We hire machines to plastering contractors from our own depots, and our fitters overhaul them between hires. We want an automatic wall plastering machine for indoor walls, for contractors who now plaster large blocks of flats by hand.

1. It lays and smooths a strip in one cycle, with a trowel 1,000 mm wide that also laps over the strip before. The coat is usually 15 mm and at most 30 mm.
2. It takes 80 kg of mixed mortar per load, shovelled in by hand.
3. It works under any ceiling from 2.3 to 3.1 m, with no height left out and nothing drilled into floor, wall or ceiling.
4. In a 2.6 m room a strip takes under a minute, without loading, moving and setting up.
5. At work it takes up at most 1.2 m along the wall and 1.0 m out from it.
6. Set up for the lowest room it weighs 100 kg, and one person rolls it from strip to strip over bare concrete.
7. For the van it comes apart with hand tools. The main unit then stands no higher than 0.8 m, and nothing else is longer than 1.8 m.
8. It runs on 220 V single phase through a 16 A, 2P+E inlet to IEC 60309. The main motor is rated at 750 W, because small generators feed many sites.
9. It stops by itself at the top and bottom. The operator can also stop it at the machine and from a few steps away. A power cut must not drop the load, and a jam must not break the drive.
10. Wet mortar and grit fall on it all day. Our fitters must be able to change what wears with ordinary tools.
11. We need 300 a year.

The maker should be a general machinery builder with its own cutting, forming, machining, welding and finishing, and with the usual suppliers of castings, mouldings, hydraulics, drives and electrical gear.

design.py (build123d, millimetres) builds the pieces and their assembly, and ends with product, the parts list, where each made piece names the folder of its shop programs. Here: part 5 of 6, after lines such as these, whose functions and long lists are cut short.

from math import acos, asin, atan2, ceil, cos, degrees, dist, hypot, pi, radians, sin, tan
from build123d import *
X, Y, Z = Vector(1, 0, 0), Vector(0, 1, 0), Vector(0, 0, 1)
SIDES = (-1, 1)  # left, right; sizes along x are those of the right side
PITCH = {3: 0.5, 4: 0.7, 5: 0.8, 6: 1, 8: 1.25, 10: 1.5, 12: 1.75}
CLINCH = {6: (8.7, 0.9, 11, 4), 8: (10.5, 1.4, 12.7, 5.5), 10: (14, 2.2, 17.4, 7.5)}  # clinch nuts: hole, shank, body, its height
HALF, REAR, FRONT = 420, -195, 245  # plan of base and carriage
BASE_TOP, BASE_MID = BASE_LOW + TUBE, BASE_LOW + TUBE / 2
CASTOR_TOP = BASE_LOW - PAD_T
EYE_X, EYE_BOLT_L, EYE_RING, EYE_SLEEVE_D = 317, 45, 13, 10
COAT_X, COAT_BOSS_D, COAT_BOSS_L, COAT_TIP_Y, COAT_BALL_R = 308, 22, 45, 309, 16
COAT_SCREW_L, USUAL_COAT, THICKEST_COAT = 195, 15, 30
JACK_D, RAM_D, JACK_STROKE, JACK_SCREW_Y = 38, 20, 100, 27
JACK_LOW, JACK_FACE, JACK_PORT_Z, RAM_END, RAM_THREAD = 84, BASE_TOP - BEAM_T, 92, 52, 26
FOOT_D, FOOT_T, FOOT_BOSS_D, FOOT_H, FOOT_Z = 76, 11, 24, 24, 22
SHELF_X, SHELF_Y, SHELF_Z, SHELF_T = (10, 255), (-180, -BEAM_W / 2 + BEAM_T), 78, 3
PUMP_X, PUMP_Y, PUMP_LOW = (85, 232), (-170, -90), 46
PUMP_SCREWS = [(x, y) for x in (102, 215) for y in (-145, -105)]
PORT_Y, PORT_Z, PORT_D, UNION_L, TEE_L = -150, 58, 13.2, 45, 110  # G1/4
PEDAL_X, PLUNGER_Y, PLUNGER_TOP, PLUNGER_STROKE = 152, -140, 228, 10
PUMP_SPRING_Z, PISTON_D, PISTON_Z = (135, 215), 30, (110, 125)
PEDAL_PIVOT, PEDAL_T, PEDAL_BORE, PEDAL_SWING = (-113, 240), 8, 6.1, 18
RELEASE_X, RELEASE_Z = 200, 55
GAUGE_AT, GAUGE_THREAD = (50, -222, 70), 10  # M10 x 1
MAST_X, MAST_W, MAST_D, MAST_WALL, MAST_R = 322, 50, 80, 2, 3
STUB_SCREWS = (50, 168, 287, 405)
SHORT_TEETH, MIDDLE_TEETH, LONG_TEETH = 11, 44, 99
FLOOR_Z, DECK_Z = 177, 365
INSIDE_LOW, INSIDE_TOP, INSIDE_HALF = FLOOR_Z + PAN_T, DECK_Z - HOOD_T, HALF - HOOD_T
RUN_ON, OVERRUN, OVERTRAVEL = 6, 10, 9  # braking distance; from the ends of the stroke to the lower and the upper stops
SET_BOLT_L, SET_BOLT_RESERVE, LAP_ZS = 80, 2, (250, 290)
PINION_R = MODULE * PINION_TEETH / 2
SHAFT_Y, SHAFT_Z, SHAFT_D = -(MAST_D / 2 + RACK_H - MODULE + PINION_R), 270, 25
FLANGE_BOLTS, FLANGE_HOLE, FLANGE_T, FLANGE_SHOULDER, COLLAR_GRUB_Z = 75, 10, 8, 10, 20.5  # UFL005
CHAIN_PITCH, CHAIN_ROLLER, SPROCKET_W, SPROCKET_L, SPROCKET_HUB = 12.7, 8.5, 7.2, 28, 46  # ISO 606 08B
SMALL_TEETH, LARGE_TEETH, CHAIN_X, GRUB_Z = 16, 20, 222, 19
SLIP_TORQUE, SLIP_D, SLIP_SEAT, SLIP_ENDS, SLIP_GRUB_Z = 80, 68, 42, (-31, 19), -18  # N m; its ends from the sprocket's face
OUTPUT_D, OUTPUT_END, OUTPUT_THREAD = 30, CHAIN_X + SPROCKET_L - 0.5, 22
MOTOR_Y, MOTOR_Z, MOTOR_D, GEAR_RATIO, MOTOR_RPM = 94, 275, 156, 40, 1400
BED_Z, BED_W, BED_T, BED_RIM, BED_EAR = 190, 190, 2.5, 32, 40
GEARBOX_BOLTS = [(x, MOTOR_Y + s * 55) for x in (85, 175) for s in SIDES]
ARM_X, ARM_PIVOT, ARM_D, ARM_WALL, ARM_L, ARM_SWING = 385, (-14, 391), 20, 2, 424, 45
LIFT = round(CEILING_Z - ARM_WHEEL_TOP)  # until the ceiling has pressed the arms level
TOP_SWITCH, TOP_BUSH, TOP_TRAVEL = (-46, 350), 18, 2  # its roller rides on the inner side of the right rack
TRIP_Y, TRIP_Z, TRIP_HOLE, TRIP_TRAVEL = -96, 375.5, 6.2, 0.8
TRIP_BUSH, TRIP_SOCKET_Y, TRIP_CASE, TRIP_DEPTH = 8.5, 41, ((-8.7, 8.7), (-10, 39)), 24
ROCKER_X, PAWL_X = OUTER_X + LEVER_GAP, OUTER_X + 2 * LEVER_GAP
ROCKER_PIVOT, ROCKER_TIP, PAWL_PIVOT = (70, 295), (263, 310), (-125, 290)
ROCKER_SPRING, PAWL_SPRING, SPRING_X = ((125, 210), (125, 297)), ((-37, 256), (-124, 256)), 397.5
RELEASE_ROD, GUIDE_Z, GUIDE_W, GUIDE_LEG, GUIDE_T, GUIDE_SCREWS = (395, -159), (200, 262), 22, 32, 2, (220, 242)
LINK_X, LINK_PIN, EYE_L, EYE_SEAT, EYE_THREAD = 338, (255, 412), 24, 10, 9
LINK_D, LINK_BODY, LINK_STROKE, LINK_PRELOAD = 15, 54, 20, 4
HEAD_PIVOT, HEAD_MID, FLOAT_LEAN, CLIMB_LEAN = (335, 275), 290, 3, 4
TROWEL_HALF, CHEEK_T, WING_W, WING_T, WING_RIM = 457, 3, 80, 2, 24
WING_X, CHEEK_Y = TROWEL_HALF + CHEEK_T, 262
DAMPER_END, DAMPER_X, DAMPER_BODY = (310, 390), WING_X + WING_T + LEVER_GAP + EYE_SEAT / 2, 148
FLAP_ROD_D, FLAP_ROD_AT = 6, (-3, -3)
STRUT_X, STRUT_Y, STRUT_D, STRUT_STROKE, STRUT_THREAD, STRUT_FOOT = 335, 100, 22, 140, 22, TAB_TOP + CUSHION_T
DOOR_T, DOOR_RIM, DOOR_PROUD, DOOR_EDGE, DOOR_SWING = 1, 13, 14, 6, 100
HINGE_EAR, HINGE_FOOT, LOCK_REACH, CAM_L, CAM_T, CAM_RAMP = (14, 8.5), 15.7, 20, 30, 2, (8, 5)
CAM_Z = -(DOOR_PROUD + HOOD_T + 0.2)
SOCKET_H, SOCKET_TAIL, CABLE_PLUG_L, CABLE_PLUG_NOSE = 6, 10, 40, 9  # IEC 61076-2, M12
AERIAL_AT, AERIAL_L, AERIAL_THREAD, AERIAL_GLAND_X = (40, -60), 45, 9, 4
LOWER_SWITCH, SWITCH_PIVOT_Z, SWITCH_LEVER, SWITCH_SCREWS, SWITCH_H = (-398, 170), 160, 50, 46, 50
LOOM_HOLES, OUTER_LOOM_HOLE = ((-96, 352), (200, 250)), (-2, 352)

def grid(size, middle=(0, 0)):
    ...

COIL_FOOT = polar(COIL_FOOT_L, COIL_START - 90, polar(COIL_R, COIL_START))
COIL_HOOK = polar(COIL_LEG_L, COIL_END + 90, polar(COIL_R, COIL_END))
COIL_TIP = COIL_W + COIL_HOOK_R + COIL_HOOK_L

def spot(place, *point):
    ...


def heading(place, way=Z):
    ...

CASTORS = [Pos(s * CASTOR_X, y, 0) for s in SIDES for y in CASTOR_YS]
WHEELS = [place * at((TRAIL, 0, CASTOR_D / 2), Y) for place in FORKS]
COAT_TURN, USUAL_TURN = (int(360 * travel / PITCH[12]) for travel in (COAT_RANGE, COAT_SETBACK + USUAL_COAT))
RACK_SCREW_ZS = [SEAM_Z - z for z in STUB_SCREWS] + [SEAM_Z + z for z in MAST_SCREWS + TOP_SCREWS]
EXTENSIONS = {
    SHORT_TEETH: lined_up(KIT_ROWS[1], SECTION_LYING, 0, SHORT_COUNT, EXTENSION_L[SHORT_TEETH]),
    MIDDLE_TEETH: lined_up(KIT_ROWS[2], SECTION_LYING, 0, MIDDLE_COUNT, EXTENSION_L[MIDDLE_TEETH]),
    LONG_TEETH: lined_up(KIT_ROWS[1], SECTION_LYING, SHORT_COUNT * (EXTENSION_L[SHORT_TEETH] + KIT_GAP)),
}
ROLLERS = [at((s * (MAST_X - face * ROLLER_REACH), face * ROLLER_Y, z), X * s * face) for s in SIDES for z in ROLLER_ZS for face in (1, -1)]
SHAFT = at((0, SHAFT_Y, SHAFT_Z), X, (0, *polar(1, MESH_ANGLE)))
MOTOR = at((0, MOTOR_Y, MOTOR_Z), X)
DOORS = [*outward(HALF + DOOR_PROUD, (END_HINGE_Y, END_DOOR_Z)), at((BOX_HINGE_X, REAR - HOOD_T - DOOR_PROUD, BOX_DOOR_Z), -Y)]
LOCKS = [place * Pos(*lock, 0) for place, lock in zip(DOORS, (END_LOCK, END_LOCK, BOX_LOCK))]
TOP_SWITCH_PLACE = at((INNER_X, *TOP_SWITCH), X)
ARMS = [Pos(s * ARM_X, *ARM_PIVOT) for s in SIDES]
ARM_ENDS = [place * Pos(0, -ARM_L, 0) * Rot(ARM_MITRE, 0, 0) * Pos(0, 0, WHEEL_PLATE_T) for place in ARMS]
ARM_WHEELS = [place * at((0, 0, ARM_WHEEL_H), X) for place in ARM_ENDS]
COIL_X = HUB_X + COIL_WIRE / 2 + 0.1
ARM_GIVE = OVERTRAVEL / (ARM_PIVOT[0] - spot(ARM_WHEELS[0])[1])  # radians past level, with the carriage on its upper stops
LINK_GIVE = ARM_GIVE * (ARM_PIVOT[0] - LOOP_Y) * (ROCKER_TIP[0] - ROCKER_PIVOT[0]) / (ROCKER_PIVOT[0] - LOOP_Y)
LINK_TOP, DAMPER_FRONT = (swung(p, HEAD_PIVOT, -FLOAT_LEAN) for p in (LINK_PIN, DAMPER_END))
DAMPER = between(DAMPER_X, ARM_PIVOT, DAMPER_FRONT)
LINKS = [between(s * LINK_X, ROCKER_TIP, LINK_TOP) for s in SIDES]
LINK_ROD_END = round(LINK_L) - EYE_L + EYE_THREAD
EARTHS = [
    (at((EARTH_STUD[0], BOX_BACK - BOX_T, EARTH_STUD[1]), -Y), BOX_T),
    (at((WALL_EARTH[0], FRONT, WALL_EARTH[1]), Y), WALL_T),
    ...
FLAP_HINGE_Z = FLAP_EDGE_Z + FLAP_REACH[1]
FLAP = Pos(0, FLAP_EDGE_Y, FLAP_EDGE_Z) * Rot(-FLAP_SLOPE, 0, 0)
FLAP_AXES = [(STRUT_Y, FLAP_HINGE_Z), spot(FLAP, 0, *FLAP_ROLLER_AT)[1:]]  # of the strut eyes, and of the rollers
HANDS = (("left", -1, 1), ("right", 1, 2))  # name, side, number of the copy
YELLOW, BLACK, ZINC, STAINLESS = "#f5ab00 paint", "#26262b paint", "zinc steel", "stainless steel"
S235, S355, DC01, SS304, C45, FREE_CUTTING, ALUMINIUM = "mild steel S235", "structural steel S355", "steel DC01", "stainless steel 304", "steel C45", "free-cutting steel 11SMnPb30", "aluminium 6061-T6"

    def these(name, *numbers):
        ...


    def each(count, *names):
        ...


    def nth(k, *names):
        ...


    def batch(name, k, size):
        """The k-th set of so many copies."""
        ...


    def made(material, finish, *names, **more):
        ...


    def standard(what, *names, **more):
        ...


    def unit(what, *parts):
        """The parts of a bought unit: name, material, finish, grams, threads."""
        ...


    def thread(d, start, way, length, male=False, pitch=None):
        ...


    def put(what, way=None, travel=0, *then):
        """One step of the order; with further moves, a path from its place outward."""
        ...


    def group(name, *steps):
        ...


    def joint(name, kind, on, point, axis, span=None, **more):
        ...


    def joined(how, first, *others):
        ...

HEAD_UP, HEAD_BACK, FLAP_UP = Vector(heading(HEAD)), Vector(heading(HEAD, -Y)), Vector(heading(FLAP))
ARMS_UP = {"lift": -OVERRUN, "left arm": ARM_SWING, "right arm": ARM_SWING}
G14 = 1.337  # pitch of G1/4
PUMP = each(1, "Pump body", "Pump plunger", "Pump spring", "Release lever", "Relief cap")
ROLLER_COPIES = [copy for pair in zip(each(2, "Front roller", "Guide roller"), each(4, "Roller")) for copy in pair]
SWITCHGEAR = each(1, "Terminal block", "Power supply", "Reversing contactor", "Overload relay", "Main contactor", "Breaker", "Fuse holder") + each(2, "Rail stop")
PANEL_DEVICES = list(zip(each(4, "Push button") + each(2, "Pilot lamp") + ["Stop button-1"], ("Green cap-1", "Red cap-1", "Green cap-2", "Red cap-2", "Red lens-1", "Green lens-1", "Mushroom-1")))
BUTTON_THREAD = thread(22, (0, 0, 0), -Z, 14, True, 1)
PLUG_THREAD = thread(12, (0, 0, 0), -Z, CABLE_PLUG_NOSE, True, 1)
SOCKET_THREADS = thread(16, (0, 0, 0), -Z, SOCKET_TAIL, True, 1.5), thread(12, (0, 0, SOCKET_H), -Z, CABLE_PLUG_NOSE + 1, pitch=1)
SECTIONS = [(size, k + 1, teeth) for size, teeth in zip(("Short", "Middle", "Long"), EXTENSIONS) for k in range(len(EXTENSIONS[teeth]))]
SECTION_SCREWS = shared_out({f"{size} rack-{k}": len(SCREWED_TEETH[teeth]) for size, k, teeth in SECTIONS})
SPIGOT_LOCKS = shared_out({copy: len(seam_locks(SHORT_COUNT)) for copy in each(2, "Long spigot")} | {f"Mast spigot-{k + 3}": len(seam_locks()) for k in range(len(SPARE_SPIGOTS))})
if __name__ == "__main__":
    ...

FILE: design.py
    def base_steps():
        yield put("Mast beam-1")
        for hand, s, k in HANDS:
            yield group(f"{hand} post", put(f"Mast post-{k}"), put(f"Mast nut-{3 * k - 2}", X * -s, 60))
            yield put(f"@{hand} post", Z, 50)
            yield put(f"Side tube-{k}", X * s, 50)
            yield put(f"Axle plate-{k}", X * s, 30)
        yield put("Rear tube-1", -Y, 60)
        yield put("Front tube-1", Y, 60)
        yield put(each(2, "Coat boss"), Y, 60)
        yield put(each(4, "Castor pad") + ["Pump shelf-1"], -Z, 40)
        for k in range(1, 5):
            yield put(nth(k, "Castor plate", "Castor fork", "Castor hub", "Castor tyre"), -Z, 40)
        for n, corner in enumerate(grid((60, 60))):
            yield put(these("Castor screw", *range(n + 1, 17, 4)), -Z, 10.5, (*corner, 0), Z * -100)
        for _, s, k in HANDS:
            yield put(nth(k, "Jack cylinder", "Jack ram"), -Z, 200)
        yield put(each(4, "Jack screw"), Z, 150)
        yield put(each(2, "Foot nut"), -Z, 60)
        yield put(each(2, "Foot"), -Z, 60)
        yield put(PUMP, -Z, 260)
        yield put(each(4, "Pump screw"), Z, 200)
        yield put("Gauge tee-1", -X, 15, Z * -90)
        yield put("Hose union-1", X, 15, Z * -90)
        yield put("Pressure gauge-1", -Y, 80)
        yield group("pedal", put("Pedal lever-1"), put("Pedal tread-1", Z, 60))
        yield put("@pedal", Z, 60)
        yield put("Pedal pin-1", X, 40)
        yield put(each(2, "Coat screw"), Y, COAT_SCREW_L)
        yield put(each(2, "Coat stop"), -Y, 30, Z * 150)
        yield put(each(2, "Coat nut"), Y, 80)
        yield put(each(2, "Coat ball"), Y, 40)
        yield put(each(2, "Eye bolt"), -Y, 110)
        yield put(each(2, "Eye sleeve"), Y, 50, Z * 150)
        yield put(each(2, "Eye nut"), Y, 15, Z * 150)
        yield put(each(2, "Snap hook"), Z, 7.5, X * 25, Y * -100)

    def mast_steps(hand, k):
        screws = batch("Rack screw", k, len(RACK_SCREW_ZS))
        yield group(f"{hand} stub", put(f"Stub mast-{k}"), put(f"Stub rack-{k}", -Y, 30), put(screws[: len(STUB_SCREWS)], Y, 100))
        yield group(f"{hand} mast", put(f"Mast {hand}-1"), put(f"Mast rack-{k}", -Y, 30), put(f"Top rack-{k}", -Y, 30), put(screws[len(STUB_SCREWS) :], Y, 100))
        yield put(f"@{hand} stub", Z, 200)

    def roller_group(n):
        way = Vector(heading(ROLLERS[n - 1]))
        return group(f"roller {n}", put(ROLLER_COPIES[n - 1]), *[put(nth(2 * n - 1 + end, "Bearing outer ring", "Bearing inner ring"), way * SIDES[end], 30) for end in (0, 1)])

    def housing_steps(hand, s, k):
        out, levels = X * s, ((2 * k - 1, -Z), (2 * k, Z))
        for j, _ in levels:
            yield roller_group(2 * j - 1)
            yield roller_group(2 * j)
            yield group(f"axle {j}", put(f"Roller axle-{j}"), put(f"@roller {2 * j - 1}", -out, 90), put(f"Axle spacer-{j}", -out, 40))
            yield group(f"fork {j}", put(f"Roller fork-{j}"), put(batch("Shim washer", j, 2), Y, 40), put(f"@roller {2 * j}", Y, 60), put(f"Fork axle-{j}", out, 60), put(f"Fork set screw-{j}", Z * s, 30))
        yield group(f"{hand} outer plate", put(f"Outer plate {hand}-1"), put(batch("Collar nut", k, 2), -Z, 200))
        yield group(
            f"{hand} housing",
            put(f"Inner plate {hand}-1"),
            put(batch("Roller nut", k, 4), Y, 10, out * 120),
            *[put(["Top switch-1", "Top plunger-1"], -out, 80), put("Switch nut-3", out, 120)] * (s > 0),
            put(nth(k, "Flange bearing", "Bearing insert"), out, 120),
            put(batch("Bearing screw", k, 2), out, 120),
            put(batch("Bearing nut", k, 2), -out, 50),
            *[put(f"@axle {j}", out, 120) for j, _ in levels],
            put(batch("Axle screw", k, 2), -out, 60),
            put(f"@{hand} outer plate", out, 120),
            put(batch("Axle screw", k + 2, 2), out, 60),
            put(batch("Lap screw", k, 2), -Y, 40),
            put(batch("Lap nut", k, 2), Y, 30, Z * 170),
            put(batch("Roller bolt", k, 4), -Y, 100),
            *[put(f"@fork {j}", Y, 20, way * 80) for j, way in levels],
            put([f"Grommet-{k}"] + ["Grommet-5"] * (s < 0), -out, 40),
            put(f"Grommet-{k + 2}", out, 40),
        )

    def chassis_steps():
        yield put("Motor bed-1")
        for _, s, k in HANDS:
            yield put(batch("Belly nut", k, 2), Y * -s, 5, Z * -40)
        yield put("@left housing", -X, 80)
        yield put("@shaft", X, 85, Z * 200)
        yield put("@right housing", X, 120)
        for _, s, k in HANDS:
            yield put(batch("Bed bolt", k, 3), X * -s, 25, Z * 200)
            yield put(batch("Bed nut", k, 3), X * s, 12)
            yield put(f"Collar set screw-{k}", Y, 40, Z * 150)
        yield put(each(2, "Pinion key"), heading(SHAFT, X), 30)
        yield put("@gearmotor", Z, 220)
        yield put(each(4, "Gearbox washer"), -Z, 40)
        yield put(each(4, "Gearbox bolt"), -Z, 60)
        yield {"put": ["Chain-1"], "in_place": "opened"}
        yield put("@pan", -Z, 160)
        yield put("Belly cover-1", -Z, 40)
        for _, s, k in HANDS:
            yield put(batch("Belly screw", k, 2), Y * s, 200)
        for n in range(1, 5):
            yield put(f"@rest {n}", -Z, 60)
        yield put(batch("Rest nut", 2, 4), Z, 200)
        yield put(["Lower switch-1", "Switch lever-1"], -Z, 100)
        yield put(each(2, "Switch screw"), -Z, 50)
        yield put(batch("Strut cushion", 1, 2), Z, 220)
        for k in (1, 2):
            yield put(nth(k, "Strut body", "Strut rod"), Z, 220)
        yield put(batch("Strut cushion", 2, 2), -Z, 50)
        yield put(each(2, "Strut washer"), -Z, 50)
        # These nuts go a quarter turn past touching, so that the cushions stay soft.
        yield put(each(2, "Strut nut"), -Z, 50)
        for hand, s, k in HANDS:
            yield put(f"Rod guide-{k}", X * s, 80)
            yield put(batch("Guide screw", k, 2), X * s, 60)
            yield put(batch("Guide nut", k, 2), X * -s, 30, Z * 170)
            yield group(f"{hand} release", put(f"Release rod-{k}"), put(f"Release nut-{k}", Z, 130))
            yield put(f"@{hand} release", -Z, 140)
            yield put(f"Tappet-{k}", Z, 120)

    def trip_steps(hand, s, k):
        out = X * s
        yield group(f"{hand} rocker", put(f"Rocker-{k}"), put(f"Rocker spring-{k}", out, 40), put(f"Spring screw-{2 * k - 1}", out, 40), put(f"Spring nut-{4 + k}", -out, 20))
        yield group(f"{hand} pawl", put(f"Pawl-{k}"), put(f"Pawl spring-{k}", out, 40), put(f"Spring screw-{2 * k}", out, 40), put(f"Spring nut-{6 + k}", -out, 20))
        for name in nth(k, "Pinion", "Pinion washer", "Pinion screw"):
            yield put(name, out, 140)
        for name in (f"Lever spacer-{k}", f"@{hand} rocker", *these("Lever spacer", 2 + k, 4 + k, 6 + k), f"@{hand} pawl"):
            yield put(name, out, 70)
        yield put(these("Lever pin", k, 2 + k) + batch("Anchor screw", k, 2), out, 70)
        yield put(these("Lever nut", k, 2 + k) + batch("Spring nut", k, 2), -out, 12)

    def earth_steps(k, stud=None):
        out = Vector(heading(EARTHS[k - 1][0]))
        yield put(stud or f"Earth stud-{k}", -out, 90)
        for name in nth(k, "Earth washer", "Earth lug", "Earth nut"):
            yield put(name, out, 110)

    def wall_steps():
        yield put("Front wall-1")
        yield from earth_steps(2)
        yield put("Gland-2", -Y, 80)
        yield put("Gland nut-2", Y, 30)
        yield put(each(2, "Strap clinch nut"), X, 10, Y * -80)
        yield put("Head bracket-1", Y, 30)
        yield put(these("Strap bolt", 3, 4), Y, 140)
        yield put(each(2, "Strap nut"), -Y, 80)
        yield put(batch("Stop nut", 1, 4), Y, 120)
        yield put(each(4, "Tilt stop"), Y, 140)

    def link_steps():
        along = Vector(heading(LINKS[0]))
        for hand, _, k in HANDS:
            yield group(f"{hand} link", put(nth(k, "Link body", "Link rod")), put(f"Rod nut-{k}", along, 30), put(f"Link eye-{k}", along, 30))
        yield group("link bar", put("Link bar-1"), *[put(name, X * s, 60) for hand, s, k in HANDS for name in (f"@{hand} link", f"Link sleeve-{k}")])
        yield put("@link bar", Y, 110)
        for _, s, k in HANDS:
            yield put(f"Bar screw-{k}", X * s, 16, Y * 110)

    def hood_steps():
        yield put("Hood-1")
        yield from earth_steps(4)
        yield put(each(4, "Loom clip"), -Z, 220)
        yield put("Rating plate-1", -Y, 20)
        yield put(each(4, "Plate rivet"), -Y, 20)
        for k in (1, 2):
            yield put(nth(k, "Ceiling switch", "Switch plunger"), -Z, 220)
        yield put(each(2, "Switch nut"), Z, 30)
        yield put(["Inlet housing-1", "Inlet shroud-1"], -Y, 30)
        yield put(each(4, "Inlet screw"), -Y, 100)

    def box_steps():
        yield put("Control box-1")
        yield put("Box frame-1", -Y, 30)
        yield from earth_steps(1)
        yield put([*each(2, "Box stud"), *each(3, "Signal socket", "Power socket"), "Gland-1"], Y, 30)
        yield put([*each(6, "Socket nut"), "Gland nut-1"], -Y, 110)
        yield put("@switchgear plate", -Y, 110)
        yield put("Mounting rail-1", -Y, 110)
        yield put(each(2, "Box nut"), -Y, 110)
        for device in SWITCHGEAR:
            yield put(device, -Y, 110)
        yield put(each(3, "Signal plug", "Power plug"), Y, 60)

    def door_steps(k, name):
        out, along = Vector(heading(DOORS[k - 1])), Vector(heading(DOORS[k - 1], X))
        controls = [*[put(list(pair), out, 60) for pair in PANEL_DEVICES], put(each(7, "Panel nut"), -out, 60), *earth_steps(5, "Door stud-1"), put("Door gasket-1", -out, 60)] * (k == 3)
        yield group(f"door {k}", put(name), put(nth(k, "Lock barrel", "Lock plug"), out, 40), put(f"Lock nut-{k}", -out, 40), put(f"Lock cam-{k}", -out, 30), put(f"Cam screw-{k}", -out, 30), *controls)
        yield put(f"@door {k}", -along, 11, out * 80)
        for n in (2 * k - 1, 2 * k):
            yield put(nth(n, "Hinge foot", "Hinge leaf"), out, 60)
        yield put(batch("Hinge screw", k, 4) + batch("Door screw", k, 4), out, 60)

    def arm_steps(hand, s, k):
        out = X * s
        yield group(f"{hand} collar", put(f"Collar-{k}"), put(f"Arm clevis-{k}", Z, 30), put(f"Arm buffer-{k}", Z, 60))
        yield group(
            f"{hand} arm",
            put(f"Arm tube-{k}"),
            put(f"Heel plate-{k}", Y, 40),
            put(f"Arm hub-{k}", -out, 50),
            put(f"Arm loop-{k}", -Z, 40),
            put(f"Wheel plate-{k}", heading(ARM_ENDS[0]), 40),
            put(nth(k, "Wheel bracket", "Arm wheel"), heading(ARM_ENDS[0]), 40),
            put(batch("Wheel screw", k, 4), heading(ARM_ENDS[0]), 100),
            put(batch("Wheel nut", k, 4), heading(ARM_ENDS[0], -Z), 70),
            put(f"Trip nut-{2 * k}", Z, 80),
            put(f"Trip bolt-{k}", Z, 100),
            put(f"Trip nut-{2 * k - 1}", -Z, 70),
            put(f"Arm spring {hand}-1", -out, 60),
        )
        yield put(f"Wiper-{k}", Z, 260)
        yield put(batch("Collar spacer", k, 2), Z, 260)
        yield put(f"@{hand} collar", Z, 260)
        yield put(batch("Collar screw", k, 2) + [f"Wiper screw-{k}"], Z, 260)
        for name in (*batch("Oil felt", k, 2), f"Oiler cup-{k}"):
            yield put(name, Z, 260)
        yield put(batch("Cup screw", k, 2), Z, 260)
        yield put(f"@{hand} arm", -Y, 9, Z * 300)
        yield put(("Arm pin-1", "Damper pin-1")[k - 1], out, 120)
        yield put(f"Pin clip-{k}", Z, 260)

    def head_steps():
        yield put("Trowel-1")
        yield put("@channel", HEAD_BACK, 120)
        yield put("Head beam-1", -HEAD_UP, 10, HEAD_BACK * 60)
        for k in (1, 2):
            yield put(f"@rib {k}", HEAD_BACK, 120)
        yield put(each(2, "Link lug"), HEAD_BACK, 40)
        yield put("Cheek left-1", -X, 30)
        yield put("Cheek right-1", X, 30)
        for _, s, k in HANDS:
            yield put(f"Pivot bush-{k}", X * -s, 25, HEAD_BACK * 130)
        yield put(each(3, "Vibrator"), HEAD_BACK, 120)
        yield put(each(12, "Vibrator nut") + each(4, "Cable clip"), HEAD_BACK, 120)
        yield put(each(4, "Clip screw"), HEAD_BACK, 60)
        yield put("Blade-1", -HEAD_UP, 40)
        yield put(each(5, "Blade screw"), -HEAD_UP, 40)
        yield put(each(5, "Blade nut"), HEAD_UP, 12, HEAD_BACK * 130)
        yield put("@wing", X, 40)
        yield put("Stay washer-1", X, 100)
        yield put("Turnbuckle-1", X, 20, HEAD_BACK * 130)
        yield put(["Wing bolt-1", *each(2, "Stay bolt")], X, 28, HEAD_BACK * 130)
        yield put(each(3, "Wing nut"), -X, 14, HEAD_BACK * 130)

    def flap_steps():
        yield put("Flap-1")
        yield put(each(4, "Flap lug"), FLAP_UP, 40)
        yield put("Flap stiffener-1", FLAP_UP, 40)
        yield put(["Flap rod-1", *each(4, "Roller lug")], -FLAP_UP, 40)
        yield put(each(2, "Flap roller"), -FLAP_UP, 40)
        for _, s, k in HANDS:
            yield put(f"Flap pin-{k + 2}", X * s, 40, FLAP_UP * -40)
            yield put(f"Flap nut-{k + 2}", X * -s, 20, FLAP_UP * -40)

    def finishing_steps():
        yield put("@flap", Z, 200)
        for _, s, k in HANDS:
            yield put(f"Flap pin-{k}", X * s, 40, FLAP_UP * 100)
            yield put(f"Flap nut-{k}", X * -s, 20, FLAP_UP * 100)
        yield put("@head", -HEAD_BACK, 160)
        for _, s, k in HANDS:
            yield put(f"Head pin-{k}", X * -s, 42, Y * -40, Z * -200)
            yield put(f"Head nut-{k}", X * s, 15, Y * -45, Z * -200)
            yield put(f"Link pin-{k}", X * -s, 24, Y * -60, X * s * 260)
            yield put(f"Link nut-{k}", X * s, 12, Y * -60, X * s * 220)
        yield put("Lever spacer-9", X, 100)
        yield put(["Damper body-1", "Damper rod-1"], X, 100)
        yield put("Pin clip-3", Z, 260)
        yield put("Damper screw-1", X, 110)
        yield put("Damper nut-1", -X, 10)
        for hand, s, k in HANDS:
            yield group(f"{hand} spigot", put(f"Mast spigot-{k}"), put(these("Mast nut", 3 * k - 1, 3 * k), X * -s, 60))
            yield put(f"@{hand} spigot", Z, 150)
            yield put(f"Mast screw-{3 * k - 1}", X * s, 220)
            yield put(f"@{hand} mast", Z, 150)
            yield put(f"Mast screw-{3 * k}", X * s, 220)
        yield put("@top frame", Z, 120)
        for _, s, k in HANDS:
            yield put(f"End stop screw-{k}", X * s, 220)

    def extension_steps():
        front = Vector(heading(EXTENSIONS[LONG_TEETH][0], Y))
        # Each rack is set to the ends of its tube with a toothed gauge before its screws are tightened.
        for size, k, _ in SECTIONS:
            tube, bar = nth(k, f"{size} extension", f"{size} rack")
            yield group(tube.lower(), put(tube), put(bar, -front, 30), put(these("Extension rack screw", *SECTION_SCREWS[bar]), front, 100))
            yield put(f"@{tube.lower()}", Z, 100)
        for copy, locks in SPIGOT_LOCKS.items():
            yield group(copy.lower(), put(copy), put(these("Extension nut", *locks), -Y, 60), put(these("Extension screw", *locks), Y, 30))
            yield put(f"@{copy.lower()}", Z, 80)

    product = {
        "name": "Automatic wall plastering machine",
        "yearly": 300,
        "pieces": {
            **made(S235, BLACK, "Side tube", "Rear tube", "Front tube", "Mast beam", "Mast post", "Castor pad", "Axle plate", "Collar", "Arm clevis"),
            **made(S355, BLACK, "Pump shelf"),
            **made(S355, "#6e625e paint", "Pedal lever", "Pedal tread"),
            **made(S235, ZINC, "Inner plate left", "Inner plate right", "Rod guide"),
            **made(S355, ZINC, "Motor bed", "Outer plate left", "Outer plate right", "Rocker", "Pawl"),
            **made(DC01, YELLOW, "Hood", "Front wall", "Floor pan", "End door", "Control door", "Control box", "Box frame"),
            **made("aluminium 5052-H32", YELLOW, "Belly cover"),
            **made(DC01, BLACK, "Pedal well", "Well side"),
            **made(SS304, STAINLESS, "Stub mast", "Mast left", "Mast right", "Mast spigot", "Top bar", "Top plug", "End plate", "Arm tube", "Arm hub", "Arm loop", "Heel plate", "Wheel plate", "Head strap", "Head bracket"),
            **made(SS304, STAINLESS, "Trowel", "Cheek left", "Cheek right", "Head beam", "Head rib", "Pivot boss", "Link lug", "Backing channel", "Wing", "Wing brace", "Flap", "Flap rod", "Flap stiffener", "Flap lug", "Roller lug"),
            **made(SS304, STAINLESS, "Short extension", "Middle extension", "Long extension", "Long spigot"),
            **made(C45, ZINC, "Short rack", "Middle rack", "Long rack"),
            **made("stainless spring steel 301", STAINLESS, "Blade"),
            **made(C45, ZINC, "Stub rack", "Mast rack", "Top rack", "Roller", "Front roller", "Guide roller", "Roller axle", "Fork axle", "Link bar", "Arm pin", "Damper pin"),
            **made(C45, "blackened steel", "Cross shaft", "Pinion"),
            **made(FREE_CUTTING, ZINC, "Axle spacer", "Tappet"),
            **made(ALUMINIUM, "aluminium", "Roller fork", "Oiler cup"),
            **made("aluminium 5052-H32", "aluminium", "Rating plate"),
            **made("galvanised steel DX51D", ZINC, "Switchgear plate"),
            **made("spring steel", ZINC, "Arm spring left", "Arm spring right", "Rocker spring", "Pawl spring"),
            **made("acetal (POM)", "white plastic", "Lever spacer", "Link sleeve", "Flap roller"),
            **made("rubber NBR", "black rubber", "Wiper", "Mast cap", "Arm buffer"),
            **made("felt", "grey felt", "Oil felt"),
            **made("FR4", "green plastic", "Relay board"),
            **made(S235, BLACK, "Coat boss", threads=[thread(12, (0, 0, 0), Z, COAT_BOSS_L)]),
            **made(ALUMINIUM, "aluminium", "Foot", threads=[thread(12, (0, 0, 0), Z, FOOT_H)]),
            # Screws in tapped holes and clinch nuts, the box and damper nuts, the coat balls and the tappets are set with medium thread locker
            **standard("ISO4762 M5x8", "Rack screw", "Extension rack screw"),
            **standard("ISO4762 M5x30", "Spring screw"),
            **standard("ISO4762 M5x40", "Anchor screw"),
            **standard("ISO4762 M6x10", "End stop screw"),
            **standard("ISO4762 M6x16", "Jack screw"),
            **standard("ISO4762 M8x12", "Pump screw"),
            **standard("ISO4762 M8x16", "Pinion screw"),
            **standard("ISO7380 M5x12", "Blade screw", "Guide screw", finish=STAINLESS),
            **standard("ISO7380 M6x8", "Mast screw", "Extension screw", "Belly screw", finish=STAINLESS),
            **standard("ISO7380 M6x10", "Castor screw", finish=ZINC),
            **standard("ISO7380 M6x14", "Wall screw", "Bar screw", "Lap screw", finish=ZINC),
            **standard("ISO7380 M6x16", "Collar screw", finish=ZINC),
            **standard("ISO7380 M8x16", "Axle screw"),
            **standard(f"ISO7380 M10x{SET_BOLT_L}", "Roller bolt", finish=ZINC),  # with a nylon locking patch
            **standard("ISO7045 M3x6", "Board screw"),
            **standard("ISO7045 M4x8", "Cam screw"),
            **standard("ISO7045 M4x10", "Wheel screw"),
            **standard("ISO4026 M5x6", "Fork set screw", "Collar set screw"),
            **standard("ISO4026 M6x10", "Sprocket set screw"),
            **standard("ISO4017 M6x16", "Bed bolt", "Wing bolt"),
            **standard("ISO4017 M6x25", "Stay bolt"),
            **standard("ISO4017 M8x20", "Strap bolt"),
            **standard("ISO4017 M8x40", "Tilt stop"),
            **standard("ISO4017 M6x60", "Trip bolt"),
            **standard("ISO4017 M8x130", "Release rod"),
            **standard("ISO4017 M10x20", "Gearbox bolt", "Sprocket bolt"),
            **standard("ISO4017 M10x45", "Rest bolt"),
            **standard("TAPPING 2.9x6.5", "Door screw"),
            **standard("TAPPING 2.9x9.5", "Hinge screw", "Cup screw"),
            **standard("TAPPING 4.2x9.5", "Hood screw", "Box screw", "Switch screw", "Clip screw"),
            **standard("TAPPING 4.2x13", "Wiper screw"),
            **standard("TAPPING 4.2x16", "Inlet screw"),
            **standard("ISO4032 M4", "Box nut", "Earth nut"),
            **standard("ISO4032 M5", "Spring nut"),
            **standard("ISO4032 M6", "Trip nut", "Rod nut"),
            **standard("ISO4032 M8", "Stop nut", "Damper nut"),
            **standard("ISO4032 M10", "Rest nut"),
            **standard("ISO4032 M12", "Coat nut"),
            **standard("ISO4035 M12", "Foot nut"),
            **standard("ISO4035 M12x1", "Switch nut", "Aerial nut"),
            **standard("ISO4035 M16x1.5", "Lock nut", "Gland nut", "Socket nut"),
            **standard("ISO10511 M4", "Wheel nut"),
            **standard("ISO7040 M5", "Blade nut", "Guide nut"),
            **standard("ISO7040 M6", "Eye nut", "Bed nut", "Lap nut", "Wall nut", "Link nut", "Vibrator nut", "Wing nut", "Flap nut"),
            **standard("ISO7040 M8", "Lever nut", "Release nut", "Strap nut", "Strut nut", "Bearing nut"),
            **standard("ISO7040 M12", "Head nut", "Coat stop"),
            **standard("CLINCH M6", "Collar nut", "Belly nut"),
            **standard("CLINCH M6", "Mast nut", "Top nut", "Extension nut", material="stainless steel 420", finish=STAINLESS),  # hardened, for stainless sheet
            **standard("DIN6799 8", "Pin clip"),
            **standard("ISO7089 M10", "Gearbox washer"),
            **standard("ISO2338 6x24", "Pedal pin"),
            **standard(f"ROD M12x{COAT_SCREW_L}", "Coat screw"),
            **standard("RIVET 3x2", "Plate rivet"),
            **standard("STUD M4x8", "Box stud"),
            **standard("STUD M4x8", "Earth stud", material="stainless steel 420", finish=STAINLESS),  # hardened, for the head's stainless sheet
            **standard("STUD M4x8", "Door stud", finish=YELLOW),
            **standard("STUD M6x18", "Vibrator stud", material="stainless steel 420", finish=STAINLESS),  # hardened, for stainless sheet
            **standard("STANDOFF M3x8", "Standoff"),
            **standard("GLAND M16", "Gland"),
            **standard("BEARING 6202", "Bearing outer ring", "Bearing inner ring"),
            **unit("shoulder screw ISO 7379 8 x 10", ("Link pin", "steel", ZINC, 11, thread(6, (0, 0, 0), -Z, 11, True))),
            **unit("shoulder screw ISO 7379 8 x 20", ("Flap pin", "steel", ZINC, 15, thread(6, (0, 0, 0), -Z, 11, True))),
            **unit("shoulder screw ISO 7379 10 x 10", ("Bearing screw", "steel", ZINC, 21, thread(8, (0, 0, 0), -Z, 13, True))),
            **unit("shoulder screw ISO 7379 10 x 16", ("Lever pin", "steel", ZINC, 25, thread(8, (0, 0, 0), -Z, 13, True))),
            **unit("stainless shoulder screw ISO 7379 10 x 16", ("Damper screw", SS304, STAINLESS, 25, thread(8, (0, 0, 0), -Z, 13, True))),
            **unit("shoulder screw ISO 7379 16 x 20", ("Head pin", "steel", ZINC, 84, thread(12, (0, 0, 0), -Z, 18, True))),
            **unit("large washer ISO 7093 M8", ("Pinion washer", "steel", ZINC, 6), ("Stay washer", "steel", ZINC, 6), ("Strut washer", "steel", ZINC, 6)),
            **unit("large washer ISO 7093 M10", ("Sprocket washer", "steel", ZINC, 12)),
            **unit("self-clinching nut M8", ("Strap clinch nut", "steel", ZINC, 4, thread(8, (0, 0, -CLINCH[8][1]), Z, CLINCH[8][1] + CLINCH[8][3]))),
            **unit("self-clinching nut M10", ("Roller nut", "steel", ZINC, 11, thread(10, (0, 0, -CLINCH[10][1]), Z, CLINCH[10][1] + CLINCH[10][3]))),
            **unit("shim washer DIN 988 15 x 21 x 1", ("Shim washer", "steel", "steel", 1.3)),
            **unit("parallel key DIN 6885 A 6 x 6 x 18", ("Pinion key", "steel", "steel", 5)),
            **unit("parallel key DIN 6885 A 8 x 7 x 25", ("Sprocket key", "steel", "steel", 10)),
            **unit("sintered bronze bush 16 x 20 x 16", ("Pivot bush", "sintered bronze", "bronze", 13)),
            **unit("spacer sleeve 6.4 x 10 x 33.5", ("Eye sleeve", "steel", ZINC, 12)),
            **unit("spacer sleeve 6.4 x 12 x 3", ("Collar spacer", "steel", ZINC, 2)),
            **unit("serrated lock washer DIN 6798 A 4.3", ("Earth washer", "spring steel", ZINC, 0.2)),
            **unit("ring terminal M4 for the earth lead", ("Earth lug", "copper", "tin", 1)),
            **unit("eye bolt M6 x 45", ("Eye bolt", "steel", ZINC, 19, thread(6, (0, 0, 0), -Z, EYE_BOLT_L, True))),
            **unit("snap hook 4 x 45", ("Snap hook", "steel", ZINC, 9)),
            **unit("ball knob DIN 319 32 M12", ("Coat ball", "PA6", "white plastic", 17, thread(12, (0, 0, -13), Z, 16))),
            **unit("eye end, bore 8, M6", ("Link eye", "steel", ZINC, 16, thread(6, (0, 0, EYE_L), -Z, 14))),
            **unit("turnbuckle M6, eye and eye", ("Turnbuckle", SS304, STAINLESS, 70)),
            **unit("rubber grommet 12 x 7", ("Grommet", "rubber", "black rubber", 1)),
            **unit("rubber washer 8.4 x 22 x 3, 60 Shore A", ("Strut cushion", "rubber NBR", "black rubber", 1)),
            **unit("cable clip 6", ("Cable clip", "PA6", "white plastic", 1)),
            **unit("self-adhesive cable clip 9", ("Loom clip", "PA6", "white plastic", 1)),
            **unit("soft self-adhesive EPDM foam strip 10 x 18", ("Door gasket", "foam", "black rubber", 18)),
            **unit("swivel castor 75 mm, 100 kg", ("Castor plate", "steel", ZINC, 150), ("Castor fork", "steel", ZINC, 250), ("Castor hub", "PP", "#c8ccd4 plastic", 60), ("Castor tyre", "TPU", "#7a2230 plastic", 50)),
            **unit("fixed castor 50 mm, nylon wheel", ("Wheel bracket", "steel", ZINC, 70), ("Arm wheel", "PA6", "white plastic", 40)),
            **unit(
                "hydraulic cylinder 32 x 100, single acting, spring return, hose-burst valve",
                ("Jack cylinder", "steel", "blackened steel", 1150, *[thread(6, (0, s * JACK_SCREW_Y, JACK_FACE), -Z, 16) for s in SIDES]),
                ("Jack ram", "steel", "chrome", 520, thread(12, (0, 0, RAM_END), -Z, RAM_THREAD, True)),
            ),
            **unit(
                "hydraulic foot pump, 30 mm piston, 0.25 l tank, check, release and 25 bar relief valves",
                ("Pump body", "steel", "#6e625e paint", 3000, thread(10, (PEDAL_X, PUMP_Y[0], RELEASE_Z), Y, 14), *[thread(8, (*p, SHELF_Z), -Z, 12) for p in PUMP_SCREWS], *[thread(PORT_D, (x, PORT_Y, PORT_Z), way, 11, pitch=G14) for x, way in zip(PUMP_X, (X, -X))]),
                ("Pump plunger", "steel", "chrome", 130),
                ("Pump spring", "spring steel", "blackened steel", 65),
                ("Release lever", "steel", ZINC, 55),
                ("Relief cap", "steel", "blackened steel", 40, thread(10, (0, 0, 0), -Z, 12, True)),
            ),
            **unit("hose tee G1/4 with captive seal and gauge port", ("Gauge tee", "steel", "brass", 130, thread(PORT_D, (0, 0, 0), -Z, 10, True, G14), thread(GAUGE_THREAD, (GAUGE_AT[2] - PORT_Z, -10, PUMP_X[0] - GAUGE_AT[0]), Y, 14, pitch=1))),
            **unit("hose union G1/4 with captive seal", ("Hose union", "steel", "brass", 70, thread(PORT_D, (0, 0, 0), -Z, 10, True, G14))),
            **unit("pressure gauge 60 mm, 40 bar", ("Pressure gauge", SS304, "chrome", 180, thread(GAUGE_THREAD, (0, PORT_Y - GAUGE_AT[1] - 10, 0), Y, 10, True, 1))),
            **unit(
                "brake gear motor 220 V 750 W 1400 rpm, helical gearbox 40:1, 350 ml of oil, brake rectifier with fast cut-off",
                ("Gearbox case", "aluminium", "#5b7c99 paint", 2700, *[thread(10, (y - MOTOR_Y, BED_Z - MOTOR_Z, x), Y, 18) for x, y in GEARBOX_BOLTS]),
                ("Gearbox output", "steel", "steel", 1500, thread(10, (0, 0, OUTPUT_END), -Z, OUTPUT_THREAD)),
                ("Motor stator", "aluminium", "#5b7c99 paint", 6600),
                ("Motor rotor", "steel", "steel", 2900),
                ("Motor brake", "steel", "blackened steel", 1100),
                ("Fan cowl", "steel", "#5b7c99 paint", 300),
            ),
            **unit("vibration motor 220 V 30 W 3000 rpm, IP65", ("Vibrator", "aluminium", "dark grey paint", 950)),
            **unit("gas spring 22/10, stroke 140, 200 N", ("Strut body", "steel", "black paint", 230, thread(8, (0, 0, 0), -Z, STRUT_THREAD, True)), ("Strut rod", "steel", "chrome", 170)),
            **unit("gas spring 15/6, stroke 20, 400 N", ("Link body", "steel", ZINC, 45), ("Link rod", "steel", "chrome", 17, thread(6, (0, 0, LINK_ROD_END), -Z, 20, True))),
            **unit("damped gas traction spring 19/8, stroke 50, 200 N", ("Damper body", "steel", "black paint", 130), ("Damper rod", "steel", "chrome", 100)),
            **unit("flange bearing UFL005, sealed", ("Flange bearing", "zinc", "zinc", 160), ("Bearing insert", "steel", "steel", 70, thread(5, (SHAFT_D / 2 + 6, 0, COLLAR_GRUB_Z), -X, 6))),
            **unit(
                f"friction torque limiter set to {SLIP_TORQUE} N m, bore 25, with plate sprocket 08B, 20 teeth",
                ("Slip hub", "steel", "blackened steel", 540, thread(6, (0, SPROCKET_HUB / 2, SLIP_GRUB_Z), -Y, 10.5), thread(SLIP_SEAT, (0, 0, SLIP_ENDS[1]), -Z, SLIP_ENDS[1] - SPROCKET_W, True, 1.5)),
                ("Slip nut", "steel", "blackened steel", 160, thread(SLIP_SEAT, (0, 0, SLIP_ENDS[1]), -Z, 6, pitch=1.5)),
                ("Large sprocket", "steel", "blackened steel", 185),
            ),
            **unit("sprocket 08B, 16 teeth, bore 25", ("Small sprocket", "steel", "blackened steel", 320, thread(6, (0, SPROCKET_HUB / 2, GRUB_Z), -Y, 10.5))),
            **unit("roller chain 08B, 46 links", ("Chain", "steel", "blackened steel", 400)),
            **unit("cabinet hinge with stop", ("Hinge foot", "zinc", "chrome", 20), ("Hinge leaf", "zinc", "chrome", 10)),
            **unit("cam lock 16 mm with key", ("Lock barrel", "zinc", "chrome", 20, thread(16, (0, 0, 0), -Z, 15, True, 1.5)), ("Lock plug", "brass", "chrome", 15, thread(4, (0, 0, CAM_Z - CAM_T + 0.2), Z, 9.8))),
            **unit("lock cam 30 mm with lead-in ramps, 6 mm square", ("Lock cam", "steel", ZINC, 14)),
            **unit("push button 22 mm, 24 V, IP65", ("Push button", "PA6", "#d8d0c4 plastic", 25, BUTTON_THREAD), ("Green cap", "PC", "#58c0a0 plastic", 3), ("Red cap", "PC", "#e07880 plastic", 3)),
            **unit("pilot lamp 22 mm, 24 V 0.5 W", ("Pilot lamp", "PA6", "#d8d0c4 plastic", 18, BUTTON_THREAD), ("Green lens", "PC", "#58c0a0 plastic", 3), ("Red lens", "PC", "#e07880 plastic", 3)),
            **unit("emergency stop switch 22 mm, latching", ("Stop button", "PA6", "black plastic", 30, BUTTON_THREAD), ("Mushroom", "PC", "#e8281e plastic", 12)),
            **unit("panel nut M22 x 1", ("Panel nut", "PA6", "black plastic", 2, thread(22, (0, 0, 0), Z, 6, pitch=1))),
            **unit("mains inlet IEC 60309, 16 A 230 V, 2P+E, IP44", ("Inlet housing", "PA6", "#ecebe6 plastic", 110), ("Inlet shroud", "PA6", "#1f7ae0 plastic", 50)),
            **unit(
                "limit switch with panel plunger and socket, 4 A, sealed",
                ("Ceiling switch", "bakelite", "black plastic", 45, thread(12, (0, 0, 0), Z, TRIP_BUSH, True, 1), thread(12, (0, TRIP_SOCKET_Y, OUTER_LOOM_HOLE[1] - INSIDE_TOP), -Y, CABLE_PLUG_NOSE + 1, pitch=1)),
                ("Switch plunger", "steel", "chrome", 5),
            ),
            **unit("limit switch with panel roller plunger, 15 A, sealed", ("Top switch", "bakelite", "black plastic", 50, thread(12, (0, 0, 0), Z, TOP_BUSH, True, 1)), ("Top plunger", "steel", "chrome", 12)),
            **unit("panel socket M12, keyed, 4 poles, 24 V 4 A", ("Signal socket", "brass", "nickel", 16, *SOCKET_THREADS)),
            **unit("panel socket M12, keyed, 4 poles and earth, 630 V 16 A", ("Power socket", "brass", "nickel", 18, *SOCKET_THREADS)),
            **unit("M12 plug, field-wired, keyed, 4 poles, 24 V 4 A", ("Signal plug", "PA6", "black plastic", 15, PLUG_THREAD)),
            **unit("M12 plug, field-wired, keyed, 4 poles and earth, 630 V 16 A", ("Power plug", "PA6", "black plastic", 20, PLUG_THREAD)),
            **unit("stub aerial 433 MHz, panel mount", ("Aerial", "ABS", "black plastic", 15, thread(12, (0, 0, 0), -Z, AERIAL_THREAD, True, 1))),
            **unit("limit switch with roller lever, 5 A, IP65", ("Lower switch", "zinc", "#3a78b5 paint", 110), ("Switch lever", "steel", ZINC, 25)),
            **unit("DIN rail 35 x 7.5", ("Mounting rail", "steel", ZINC, 80)),
            **unit("DIN rail end stop", ("Rail stop", "PA6", "grey plastic", 5)),
            **unit("DIN rail terminal block, seven double-deck ways with earth", ("Terminal block", "PA6", "grey plastic", 90)),
            **unit("DIN rail power supply 220 V to 24 V, 0.63 A", ("Power supply", "PC", "dark grey plastic", 80)),
            **unit("DIN rail reversing contactor pair 12 A, interlocked, 24 V 1.8 W coils", ("Reversing contactor", "PA6", "light grey plastic", 380)),
            **unit("DIN rail single-phase thermal overload relay 5.5 A", ("Overload relay", "PA6", "light grey plastic", 150)),
            **unit("DIN rail contactor 20 A, 2 poles and an auxiliary make contact, 24 V 2 W coil", ("Main contactor", "PA6", "white plastic", 160)),
            **unit("DIN rail residual-current circuit breaker 1P+N, C16, 30 mA", ("Breaker", "PA6", "white plastic", 130)),
            **unit("DIN rail fuse terminal with ceramic fuse 5 x 20, T 2 A", ("Fuse holder", "PA6", "white plastic", 60)),
        },
        "bodies": {
            "base": ["Mast beam-1"],
            **{f"swivel {k}": [f"Castor fork-{k}"] for k in range(1, 5)},
            **{f"wheel {k}": nth(k, "Castor hub", "Castor tyre") for k in range(1, 5)},
            "pedal": each(1, "Pedal lever", "Pedal tread"),
            "plunger": ["Pump plunger-1"],
            "release valve": ["Release lever-1"],
            "carriage": [
                *each(1, "Motor bed", "Inner plate left", "Inner plate right", "Outer plate left", "Outer plate right", "Chain", "Gearbox case", "Motor stator", "Motor brake", "Fan cowl"),
                *each(1, "Floor pan", "Belly cover", "Pedal well", "Well side", "Front wall", "Hood", "Rating plate", "Head strap", "Head bracket", "Arm pin", "Damper pin"),
                *each(1, "Control box", "Box frame", "Switchgear plate", "Mounting rail", "Relay board", "Inlet housing", "Inlet shroud", "Lower switch", "Top switch", "Aerial", "Aerial nut", "Arm spring left", "Arm spring right"),
                *SWITCHGEAR,
                *each(2, "Flange bearing", "Ceiling switch", "Switch screw", "Wiper", "Collar", "Wiper screw", "Oiler cup", "Arm clevis", "Arm buffer"),
                *each(2, "Rocker spring", "Pawl spring", "Rod guide", "Head pin", "Head nut", "Strut body", "Strut washer", "Strut nut"),
                *each(2, "Box stud", "Box nut", "Gland", "Gland nut", "Strap nut", "Strap clinch nut"),
                *[copy for k in (1, 2, 4) for copy in nth(k, "Earth stud", "Earth washer", "Earth lug", "Earth nut")],
                *each(3, "Pin clip", "Switch nut", "Signal socket", "Power socket", "Power plug"),
                *each(4, "Roller axle", "Axle spacer", "Roller fork", "Fork axle", "Fork set screw", "Bearing screw", "Bearing nut", "Gearbox washer", "Gearbox bolt", "Rest bolt"),
                *each(4, "Belly screw", "Belly nut", "Loom clip", "Plate rivet", "Box screw", "Standoff", "Board screw", "Inlet screw", "Collar screw", "Collar spacer", "Collar nut", "Oil felt", "Cup screw"),
                *each(4, "Lever pin", "Lever nut", "Anchor screw", "Spring nut", "Guide screw", "Guide nut", "Strap bolt", "Tilt stop", "Lap screw", "Lap nut", "Strut cushion"),
                *each(5, "Grommet", "Signal plug"),
                *each(6, "Bed bolt", "Bed nut", "Hinge foot", "Socket nut"),
                *each(8, "Axle screw", "Shim washer", "Roller bolt", "Roller nut", "Rest nut", "Stop nut", "Wall screw", "Wall nut", "Lever spacer"),
                *each(10, "Hood screw"),
                *each(12, "Hinge screw"),
                *each(16, "Bearing inner ring"),
            ],
            **{f"roller {n}": [copy, *batch("Bearing outer ring", n, 2)] for n, copy in enumerate(ROLLER_COPIES, 1)},
            "cross shaft": each(1, "Cross shaft", "Slip hub", "Slip nut", "Large sprocket", "Sprocket key", "Sprocket set screw") + each(2, "Pinion", "Pinion key", "Pinion washer", "Pinion screw", "Bearing insert", "Collar set screw"),
            "gearbox output": each(1, "Gearbox output", "Small sprocket", "Sprocket washer", "Sprocket bolt") + nth(2, "Sprocket key", "Sprocket set screw"),
            "motor rotor": ["Motor rotor-1"],
            "switch lever": ["Switch lever-1"],
            "top plunger": ["Top plunger-1"],
            **{f"{hand} door": nth(k, "End door", "Lock barrel", "Lock nut") + batch("Hinge leaf", k, 2) + batch("Door screw", k, 4) for hand, _, k in HANDS},
            "control door": [
                *each(1, "Control door", "Door gasket", "Door stud"),
                *nth(5, "Earth washer", "Earth lug", "Earth nut"),
                *nth(3, "Lock barrel", "Lock nut"),
                *batch("Hinge leaf", 3, 2),
                *batch("Door screw", 3, 4),
                *[copy for pair in PANEL_DEVICES for copy in pair],
                *each(7, "Panel nut"),
            ],
            "rockers": ["Link bar-1", *each(2, "Rocker", "Link sleeve", "Bar screw"), *these("Spring screw", 1, 3), *these("Spring nut", 5, 6)],
            **{f"{name} lock": nth(k + 1, "Lock plug", "Lock cam", "Cam screw") for k, name in enumerate(("left", "right", "control"))},

            "head": [
                *each(1, "Trowel", "Cheek left", "Cheek right", "Head beam", "Backing channel", "Blade", "Wing", "Wing brace", "Wing bolt", "Turnbuckle", "Stay washer", "Damper screw", "Damper nut"),
                *each(2, "Head rib", "Pivot boss", "Pivot bush", "Link lug", "Link pin", "Link nut", "Stay bolt"),
                *each(3, "Vibrator", "Wing nut"),
                *each(4, "Cable clip", "Clip screw"),
                *each(5, "Blade screw", "Blade nut"),
                *each(12, "Vibrator stud", "Vibrator nut"),
                *nth(3, "Earth stud", "Earth washer", "Earth lug", "Earth nut"),
                "Lever spacer-9",
            ],
            "damper": ["Damper body-1"],
            "damper rod": ["Damper rod-1"],
            "flap": each(1, "Flap", "Flap rod", "Flap stiffener") + each(4, "Flap lug", "Roller lug", "Flap pin", "Flap nut"),
            **{
                f"{hand} {name}": parts
                for hand, _, k in HANDS
                for name, parts in {
                    "jack": nth(k, "Jack ram", "Foot", "Foot nut"),
                    "coat screw": nth(k, "Coat screw", "Coat stop", "Coat nut", "Coat ball"),  # the nut is run back against the boss to lock each setting
                    "arm": nth(k, "Arm tube", "Arm hub", "Arm loop", "Heel plate", "Wheel plate", "Wheel bracket", "Trip bolt") + batch("Trip nut", k, 2) + batch("Wheel screw", k, 4) + batch("Wheel nut", k, 4),
                    "arm wheel": [f"Arm wheel-{k}"],
                    "link": [f"Link body-{k}"],
                    "link rod": nth(k, "Link rod", "Link eye", "Rod nut"),
                    "pawl": [f"Pawl-{k}", f"Spring screw-{2 * k}", f"Spring nut-{6 + k}"],
                    "release rod": nth(k, "Release rod", "Release nut", "Tappet"),
                    "strut": [f"Strut rod-{k}"],
                    "flap roller": [f"Flap roller-{k}"],
                    "switch plunger": [f"Switch plunger-{k}"],
                }.items()
            },
        },
        "joins": [
            # MIG welds on the base and the shell
            *[j for k in (1, 2) for j in joined("weld", f"Side tube-{k}", "Rear tube-1", "Front tube-1", "Mast beam-1", f"Axle plate-{k}", *batch("Castor pad", k, 2))],
            *joined("weld", "Rear tube-1", "Pump shelf-1", *these("Castor pad", 1, 3)),
            *joined("weld", "Front tube-1", *each(2, "Coat boss"), *these("Castor pad", 2, 4)),
            *joined("weld", "Mast beam-1", "Pump shelf-1", *each(2, "Mast post")),
            *joined("weld", "Pedal lever-1", "Pedal tread-1"),
            *joined("weld", "Floor pan-1", "Pedal well-1", "Well side-1"),
            *joined("weld", "Pedal well-1", "Well side-1"),
            *joined("weld", "Control box-1", "Box frame-1"),
            *[[f"Arm clevis-{k}", f"Collar-{k}", "weld"] for k in (1, 2)],
            # TIG welds on stainless steel
            *joined("weld", "Top bar-1", *each(2, "Top plug", "End plate")),
            *[j for k in (1, 2) for j in joined("weld", f"Arm tube-{k}", *nth(k, "Arm hub", "Arm loop", "Heel plate", "Wheel plate"))],
            *joined("weld", "Trowel-1", *each(1, "Cheek left", "Cheek right", "Head beam", "Backing channel"), *each(2, "Head rib", "Link lug")),
            *[j for k in (1, 2) for j in joined("weld", f"Head rib-{k}", f"Pivot boss-{k}", "Head beam-1", "Backing channel-1")],
            *joined("weld", "Wing-1", "Wing brace-1"),
            *joined("weld", "Flap-1", "Flap rod-1", "Flap stiffener-1", *each(4, "Flap lug", "Roller lug")),
            *joined("weld", "Flap stiffener-1", *each(4, "Flap lug")),
            # glued, hung, pressed and snapped
            *joined("glue", "Top bar-1", *each(2, "Mast cap")),
            *[[f"Arm buffer-{k}", f"Collar-{k}", "glue"] for k in (1, 2)],
            *joined("glue", "Control door-1", "Door gasket-1"),
            *joined("glue", "Hood-1", *each(4, "Loom clip")),
            *[[f"Snap hook-{k}", f"Eye bolt-{k}", "linked"] for k in (1, 2)],
            *[[f"Pivot bush-{k}", f"Pivot boss-{k}", "press"] for k in (1, 2)],
            *[j for n, copy in enumerate(ROLLER_COPIES, 1) for j in joined("press", copy, *batch("Bearing outer ring", n, 2))],
            *joined("press", "Pump body-1", "Pedal pin-1"),
            *joined("press", "Backing channel-1", *each(12, "Vibrator stud"), "Earth stud-3"),
            *joined("press", "Control box-1", *each(2, "Box stud"), "Earth stud-1"),
            *joined("press", "Front wall-1", "Earth stud-2", *each(2, "Strap clinch nut")),
            *joined("press", "Hood-1", "Earth stud-4"),
            *joined("press", "Motor bed-1", *each(4, "Belly nut")),
            *joined("press", "Control door-1", "Door stud-1"),
            *[j for hand, _, k in HANDS for j in joined("press", f"Outer plate {hand}-1", *batch("Collar nut", k, 2))],
            *[j for k in (1, 2) for j in joined("press", f"Mast post-{k}", f"Mast nut-{3 * k - 2}") + joined("press", f"Mast spigot-{k}", *these("Mast nut", 3 * k - 1, 3 * k))],
            *[j for hand, _, k in HANDS for j in joined("press", f"Inner plate {hand}-1", *batch("Roller nut", k, 4))],
            *[[f"Top nut-{k}", f"Top plug-{k}", "press"] for k in (1, 2)],
            *[j for copy, locks in SPIGOT_LOCKS.items() for j in joined("press", copy, *these("Extension nut", *locks))],
            *joined("press", "Switchgear plate-1", *each(4, "Standoff")),
            *joined("snap", "Mounting rail-1", *SWITCHGEAR),
        ],
        "joints": [
            # It stands with its top masts alone, which brace under a ceiling of 2,084 to 2,162 mm. With the extensions and the jacks it braces under any ceiling up to 3,544 mm.
            # They go into the seam under the top masts, so that stops and relief stay at the ceiling, and the lift grows by their length
            joint("lift", "slide", "base", (0, 0, SHAFT_Z), Z, (-OVERRUN, LIFT + OVERTRAVEL), moves="carriage"),
            joint("tilt", "hinge", "carriage", (0, *HEAD_PIVOT), X, (0, FLOAT_LEAN + CLIMB_LEAN), moves="head", after={**ARMS_UP, "left link rod": -LINK_PRELOAD, "left strut": 0}),
            joint("rockers", "hinge", "carriage", (0, *ROCKER_PIVOT), X),
            joint("cross shaft", "hinge", "carriage", spot(SHAFT), X),
            joint("gearbox output", "hinge", "carriage", spot(MOTOR), X),
            joint("motor rotor", "hinge", "carriage", spot(MOTOR), X),
            *[joint(f"roller {n + 1}", "hinge", "carriage", spot(place), X) for n, place in enumerate(ROLLERS)],
            *[joint(f"swivel {k + 1}", "hinge", "base", spot(place, 0, 0, CASTOR_TOP), Z) for k, place in enumerate(CASTORS)],
            *[joint(f"wheel {k + 1}", "hinge", f"swivel {k + 1}", spot(place), heading(place)) for k, place in enumerate(WHEELS)],
            joint("pedal", "hinge", "base", (PEDAL_X, *PEDAL_PIVOT), X, (0, PEDAL_SWING)),
            joint("plunger", "slide", "base", (PEDAL_X, PLUNGER_Y, PLUNGER_TOP), Z, (-PLUNGER_STROKE, 0)),
            joint("release valve", "hinge", "base", (RELEASE_X, PUMP_Y[0], RELEASE_Z), Y, (0, 90), holds_by=["Release lever-1", "Pump body-1"]),
            joint("switch lever", "hinge", "carriage", (*LOWER_SWITCH, SWITCH_PIVOT_Z), -X, (-20, 13)),
            joint("top plunger", "slide", "carriage", spot(TOP_SWITCH_PLACE), X, (0, TOP_TRAVEL)),
            *[
                j
                for hand, s, k in HANDS
                for j in (
                    joint(f"{hand} jack", "slide", "base", (s * MAST_X, 0, JACK_LOW), -Z, (0, JACK_STROKE)),  # once the foot is down it is the base that rises
                    joint(f"{hand} coat screw", "screw", "base", (s * COAT_X, FRONT, BASE_MID), Y, (0, COAT_TURN), pitch=PITCH[12]),
                    joint(f"{hand} arm", "hinge", "carriage", spot(ARMS[k - 1]), -X, (-degrees(ARM_GIVE), ARM_SWING), after={"lift": -OVERRUN, "left link rod": LINK_GIVE}),
                    joint(f"{hand} arm wheel", "hinge", f"{hand} arm", spot(ARM_WHEELS[k - 1]), X),
                    joint(f"{hand} link", "hinge", "rockers", (s * LINK_X, *ROCKER_TIP), X),
                    joint(f"{hand} link rod", "slide", f"{hand} link", spot(LINKS[k - 1]), heading(LINKS[k - 1], -Z), (-LINK_PRELOAD, LINK_GIVE), holds_by=nth(k, "Link body", "Link rod"), after={**ARMS_UP, "tilt": 0}),  # its gas holds it out
                    joint(f"{hand} release rod", "slide", "carriage", (s * RELEASE_ROD[0], RELEASE_ROD[1], GUIDE_Z[1]), Z, (0, OVERRUN + 0.5)),
                    joint(f"{hand} pawl", "hinge", "carriage", (s * PAWL_X, *PAWL_PIVOT), -X, (0, 18)),
                    joint(f"{hand} switch plunger", "slide", "carriage", (s * ARM_X, TRIP_Y, TRIP_Z), Z, (ARM_GIVE * (TRIP_Y - ARM_PIVOT[0]) - 0.2, TRIP_TRAVEL)),
                    joint(f"{hand} strut", "slide", "carriage", (s * STRUT_X, STRUT_Y, DECK_Z), -Z, (0, STRUT_STROKE), holds_by=nth(k, "Strut body", "Strut rod")),  # its gas holds it out until the ceiling pushes it in
                )
            ],
            joint("flap", "hinge", "left strut", (-STRUT_X, STRUT_Y, FLAP_HINGE_Z), X),
            *[joint(f"{hand} flap roller", "hinge", "flap", (s * STRUT_X, *FLAP_AXES[1]), X) for hand, s, _ in HANDS],
            joint("damper", "hinge", "carriage", spot(DAMPER), X),
            joint("damper rod", "slide", "damper", spot(DAMPER), heading(DAMPER), (-40, 10)),
            *[
                j
                for k, name in enumerate(("left", "right", "control"))
                for j in (
                    joint(f"{name} door", "hinge", "carriage", spot(DOORS[k]), heading(DOORS[k], -Y), (0, DOOR_SWING), after={f"{name} lock": 90}),
                    joint(f"{name} lock", "hinge", f"{name} door", spot(LOCKS[k]), heading(LOCKS[k]), (0, 90), holds_by=nth(k + 1, "Lock barrel", "Lock plug")),
                )
            ],
        ],
        "stops": [
            {"joint": "lift", "at": -OVERRUN, "between": ["Rest bolt-1", "Rear tube-1"]},
            {"joint": "lift", "at": LIFT + OVERTRAVEL, "between": ["Collar-2", "End stop screw-2"]},
            {"joint": "tilt", "at": 0, "between": ["Head rib-1", "Tilt stop-1"]},
            {"joint": "tilt", "at": FLOAT_LEAN + CLIMB_LEAN, "between": ["Head rib-1", "Tilt stop-2"]},
            *[{"joint": f"{hand} coat screw", "at": COAT_TURN, "between": nth(k, "Coat stop", "Coat boss")} for hand, _, k in HANDS],
            *[{"joint": f"{hand} arm", "at": ARM_SWING, "between": nth(k, "Heel plate", "Arm buffer")} for hand, _, k in HANDS],
            *[{"joint": f"{hand} arm", "at": -degrees(ARM_GIVE), "between": nth(k, "Arm loop", "Rocker")} for hand, _, k in HANDS],
        ],
        "loops": [
            *[{"between": [f"{hand} link rod", "head"], "at": [s * LINK_X, *LINK_TOP], "axis": list(X)} for hand, s, _ in HANDS],
            {"between": ["damper rod", "head"], "at": [DAMPER_X, *DAMPER_FRONT], "axis": list(X)},
            {"between": ["right strut", "flap"], "at": [STRUT_X, STRUT_Y, FLAP_HINGE_Z], "axis": list(X)},
            {"between": ["head", "flap"], "type": "slot", "at": spot(FLAP, CHEEK_T / 2 - WING_X, *FLAP_ROD_AT), "axis": list(X), "along": list(HEAD_BACK)},
        ],
        "couples": [
            {"follows": "cross shaft", "drive": "lift", "ratio": -degrees(1 / PINION_R), "between": ["Pinion-2", "Stub rack-2"]},
            {"follows": "gearbox output", "drive": "cross shaft", "between": ["Small sprocket-1", "Large sprocket-1"], "belt": "Chain-1"},
            {"follows": "motor rotor", "drive": "gearbox output", "ratio": GEAR_RATIO, "between": ["Motor rotor-1", "Gearbox output-1"], "unit": True},
            *[{"follows": f"roller {n}", "drive": "lift", "friction": True, "between": [copy, f"Stub mast-{(n + 3) // 4}"]} for n, copy in enumerate(ROLLER_COPIES, 1)],
        ],
        "followers": [
            {"joint": "plunger", "between": ["Pump plunger-1", "Pedal lever-1"], "toward": 1},
            {"joint": "switch lever", "between": ["Switch lever-1", "Side tube-1"], "toward": -1},
            {"joint": "top plunger", "between": ["Top plunger-1", *nth(2, "Stub rack", "Mast rack", "Top rack")], "toward": 1},
            *[{"joint": f"{hand} release rod", "between": nth(k, "Release rod", "Side tube"), "toward": -1} for hand, _, k in HANDS],
            *[{"joint": f"{hand} pawl", "between": nth(k, "Pawl", "Tappet", "Arm loop"), "toward": -1} for hand, _, k in HANDS],
            *[{"joint": f"{hand} switch plunger", "between": nth(k, "Switch plunger", "Trip bolt"), "toward": 1} for hand, _, k in HANDS],
        ],
        "springs": [
            {"copy": "Pump spring-1", "from": ["base", [PEDAL_X, PLUNGER_Y, PUMP_SPRING_Z[0]]], "to": ["plunger", [PEDAL_X, PLUNGER_Y, PUMP_SPRING_Z[1]]]},
            *[
                spring
                for hand, s, k in HANDS
                for spring in (
                    {"copy": f"Arm spring {hand}-1", "from": ["carriage", spot(Pos(s * COIL_X, *ARM_PIVOT), 0, *COIL_FOOT)], "to": [f"{hand} arm", spot(Pos(s * COIL_X, *ARM_PIVOT), s * COIL_TIP, *COIL_HOOK)]},
                    {"copy": f"Rocker spring-{k}", "from": ["carriage", [s * SPRING_X, *ROCKER_SPRING[0]]], "to": ["rockers", [s * SPRING_X, *ROCKER_SPRING[1]]]},
                    {"copy": f"Pawl spring-{k}", "from": ["carriage", [s * SPRING_X, *PAWL_SPRING[0]]], "to": [f"{hand} pawl", [s * SPRING_X, *PAWL_SPRING[1]]]},
                )
            ],
        ],
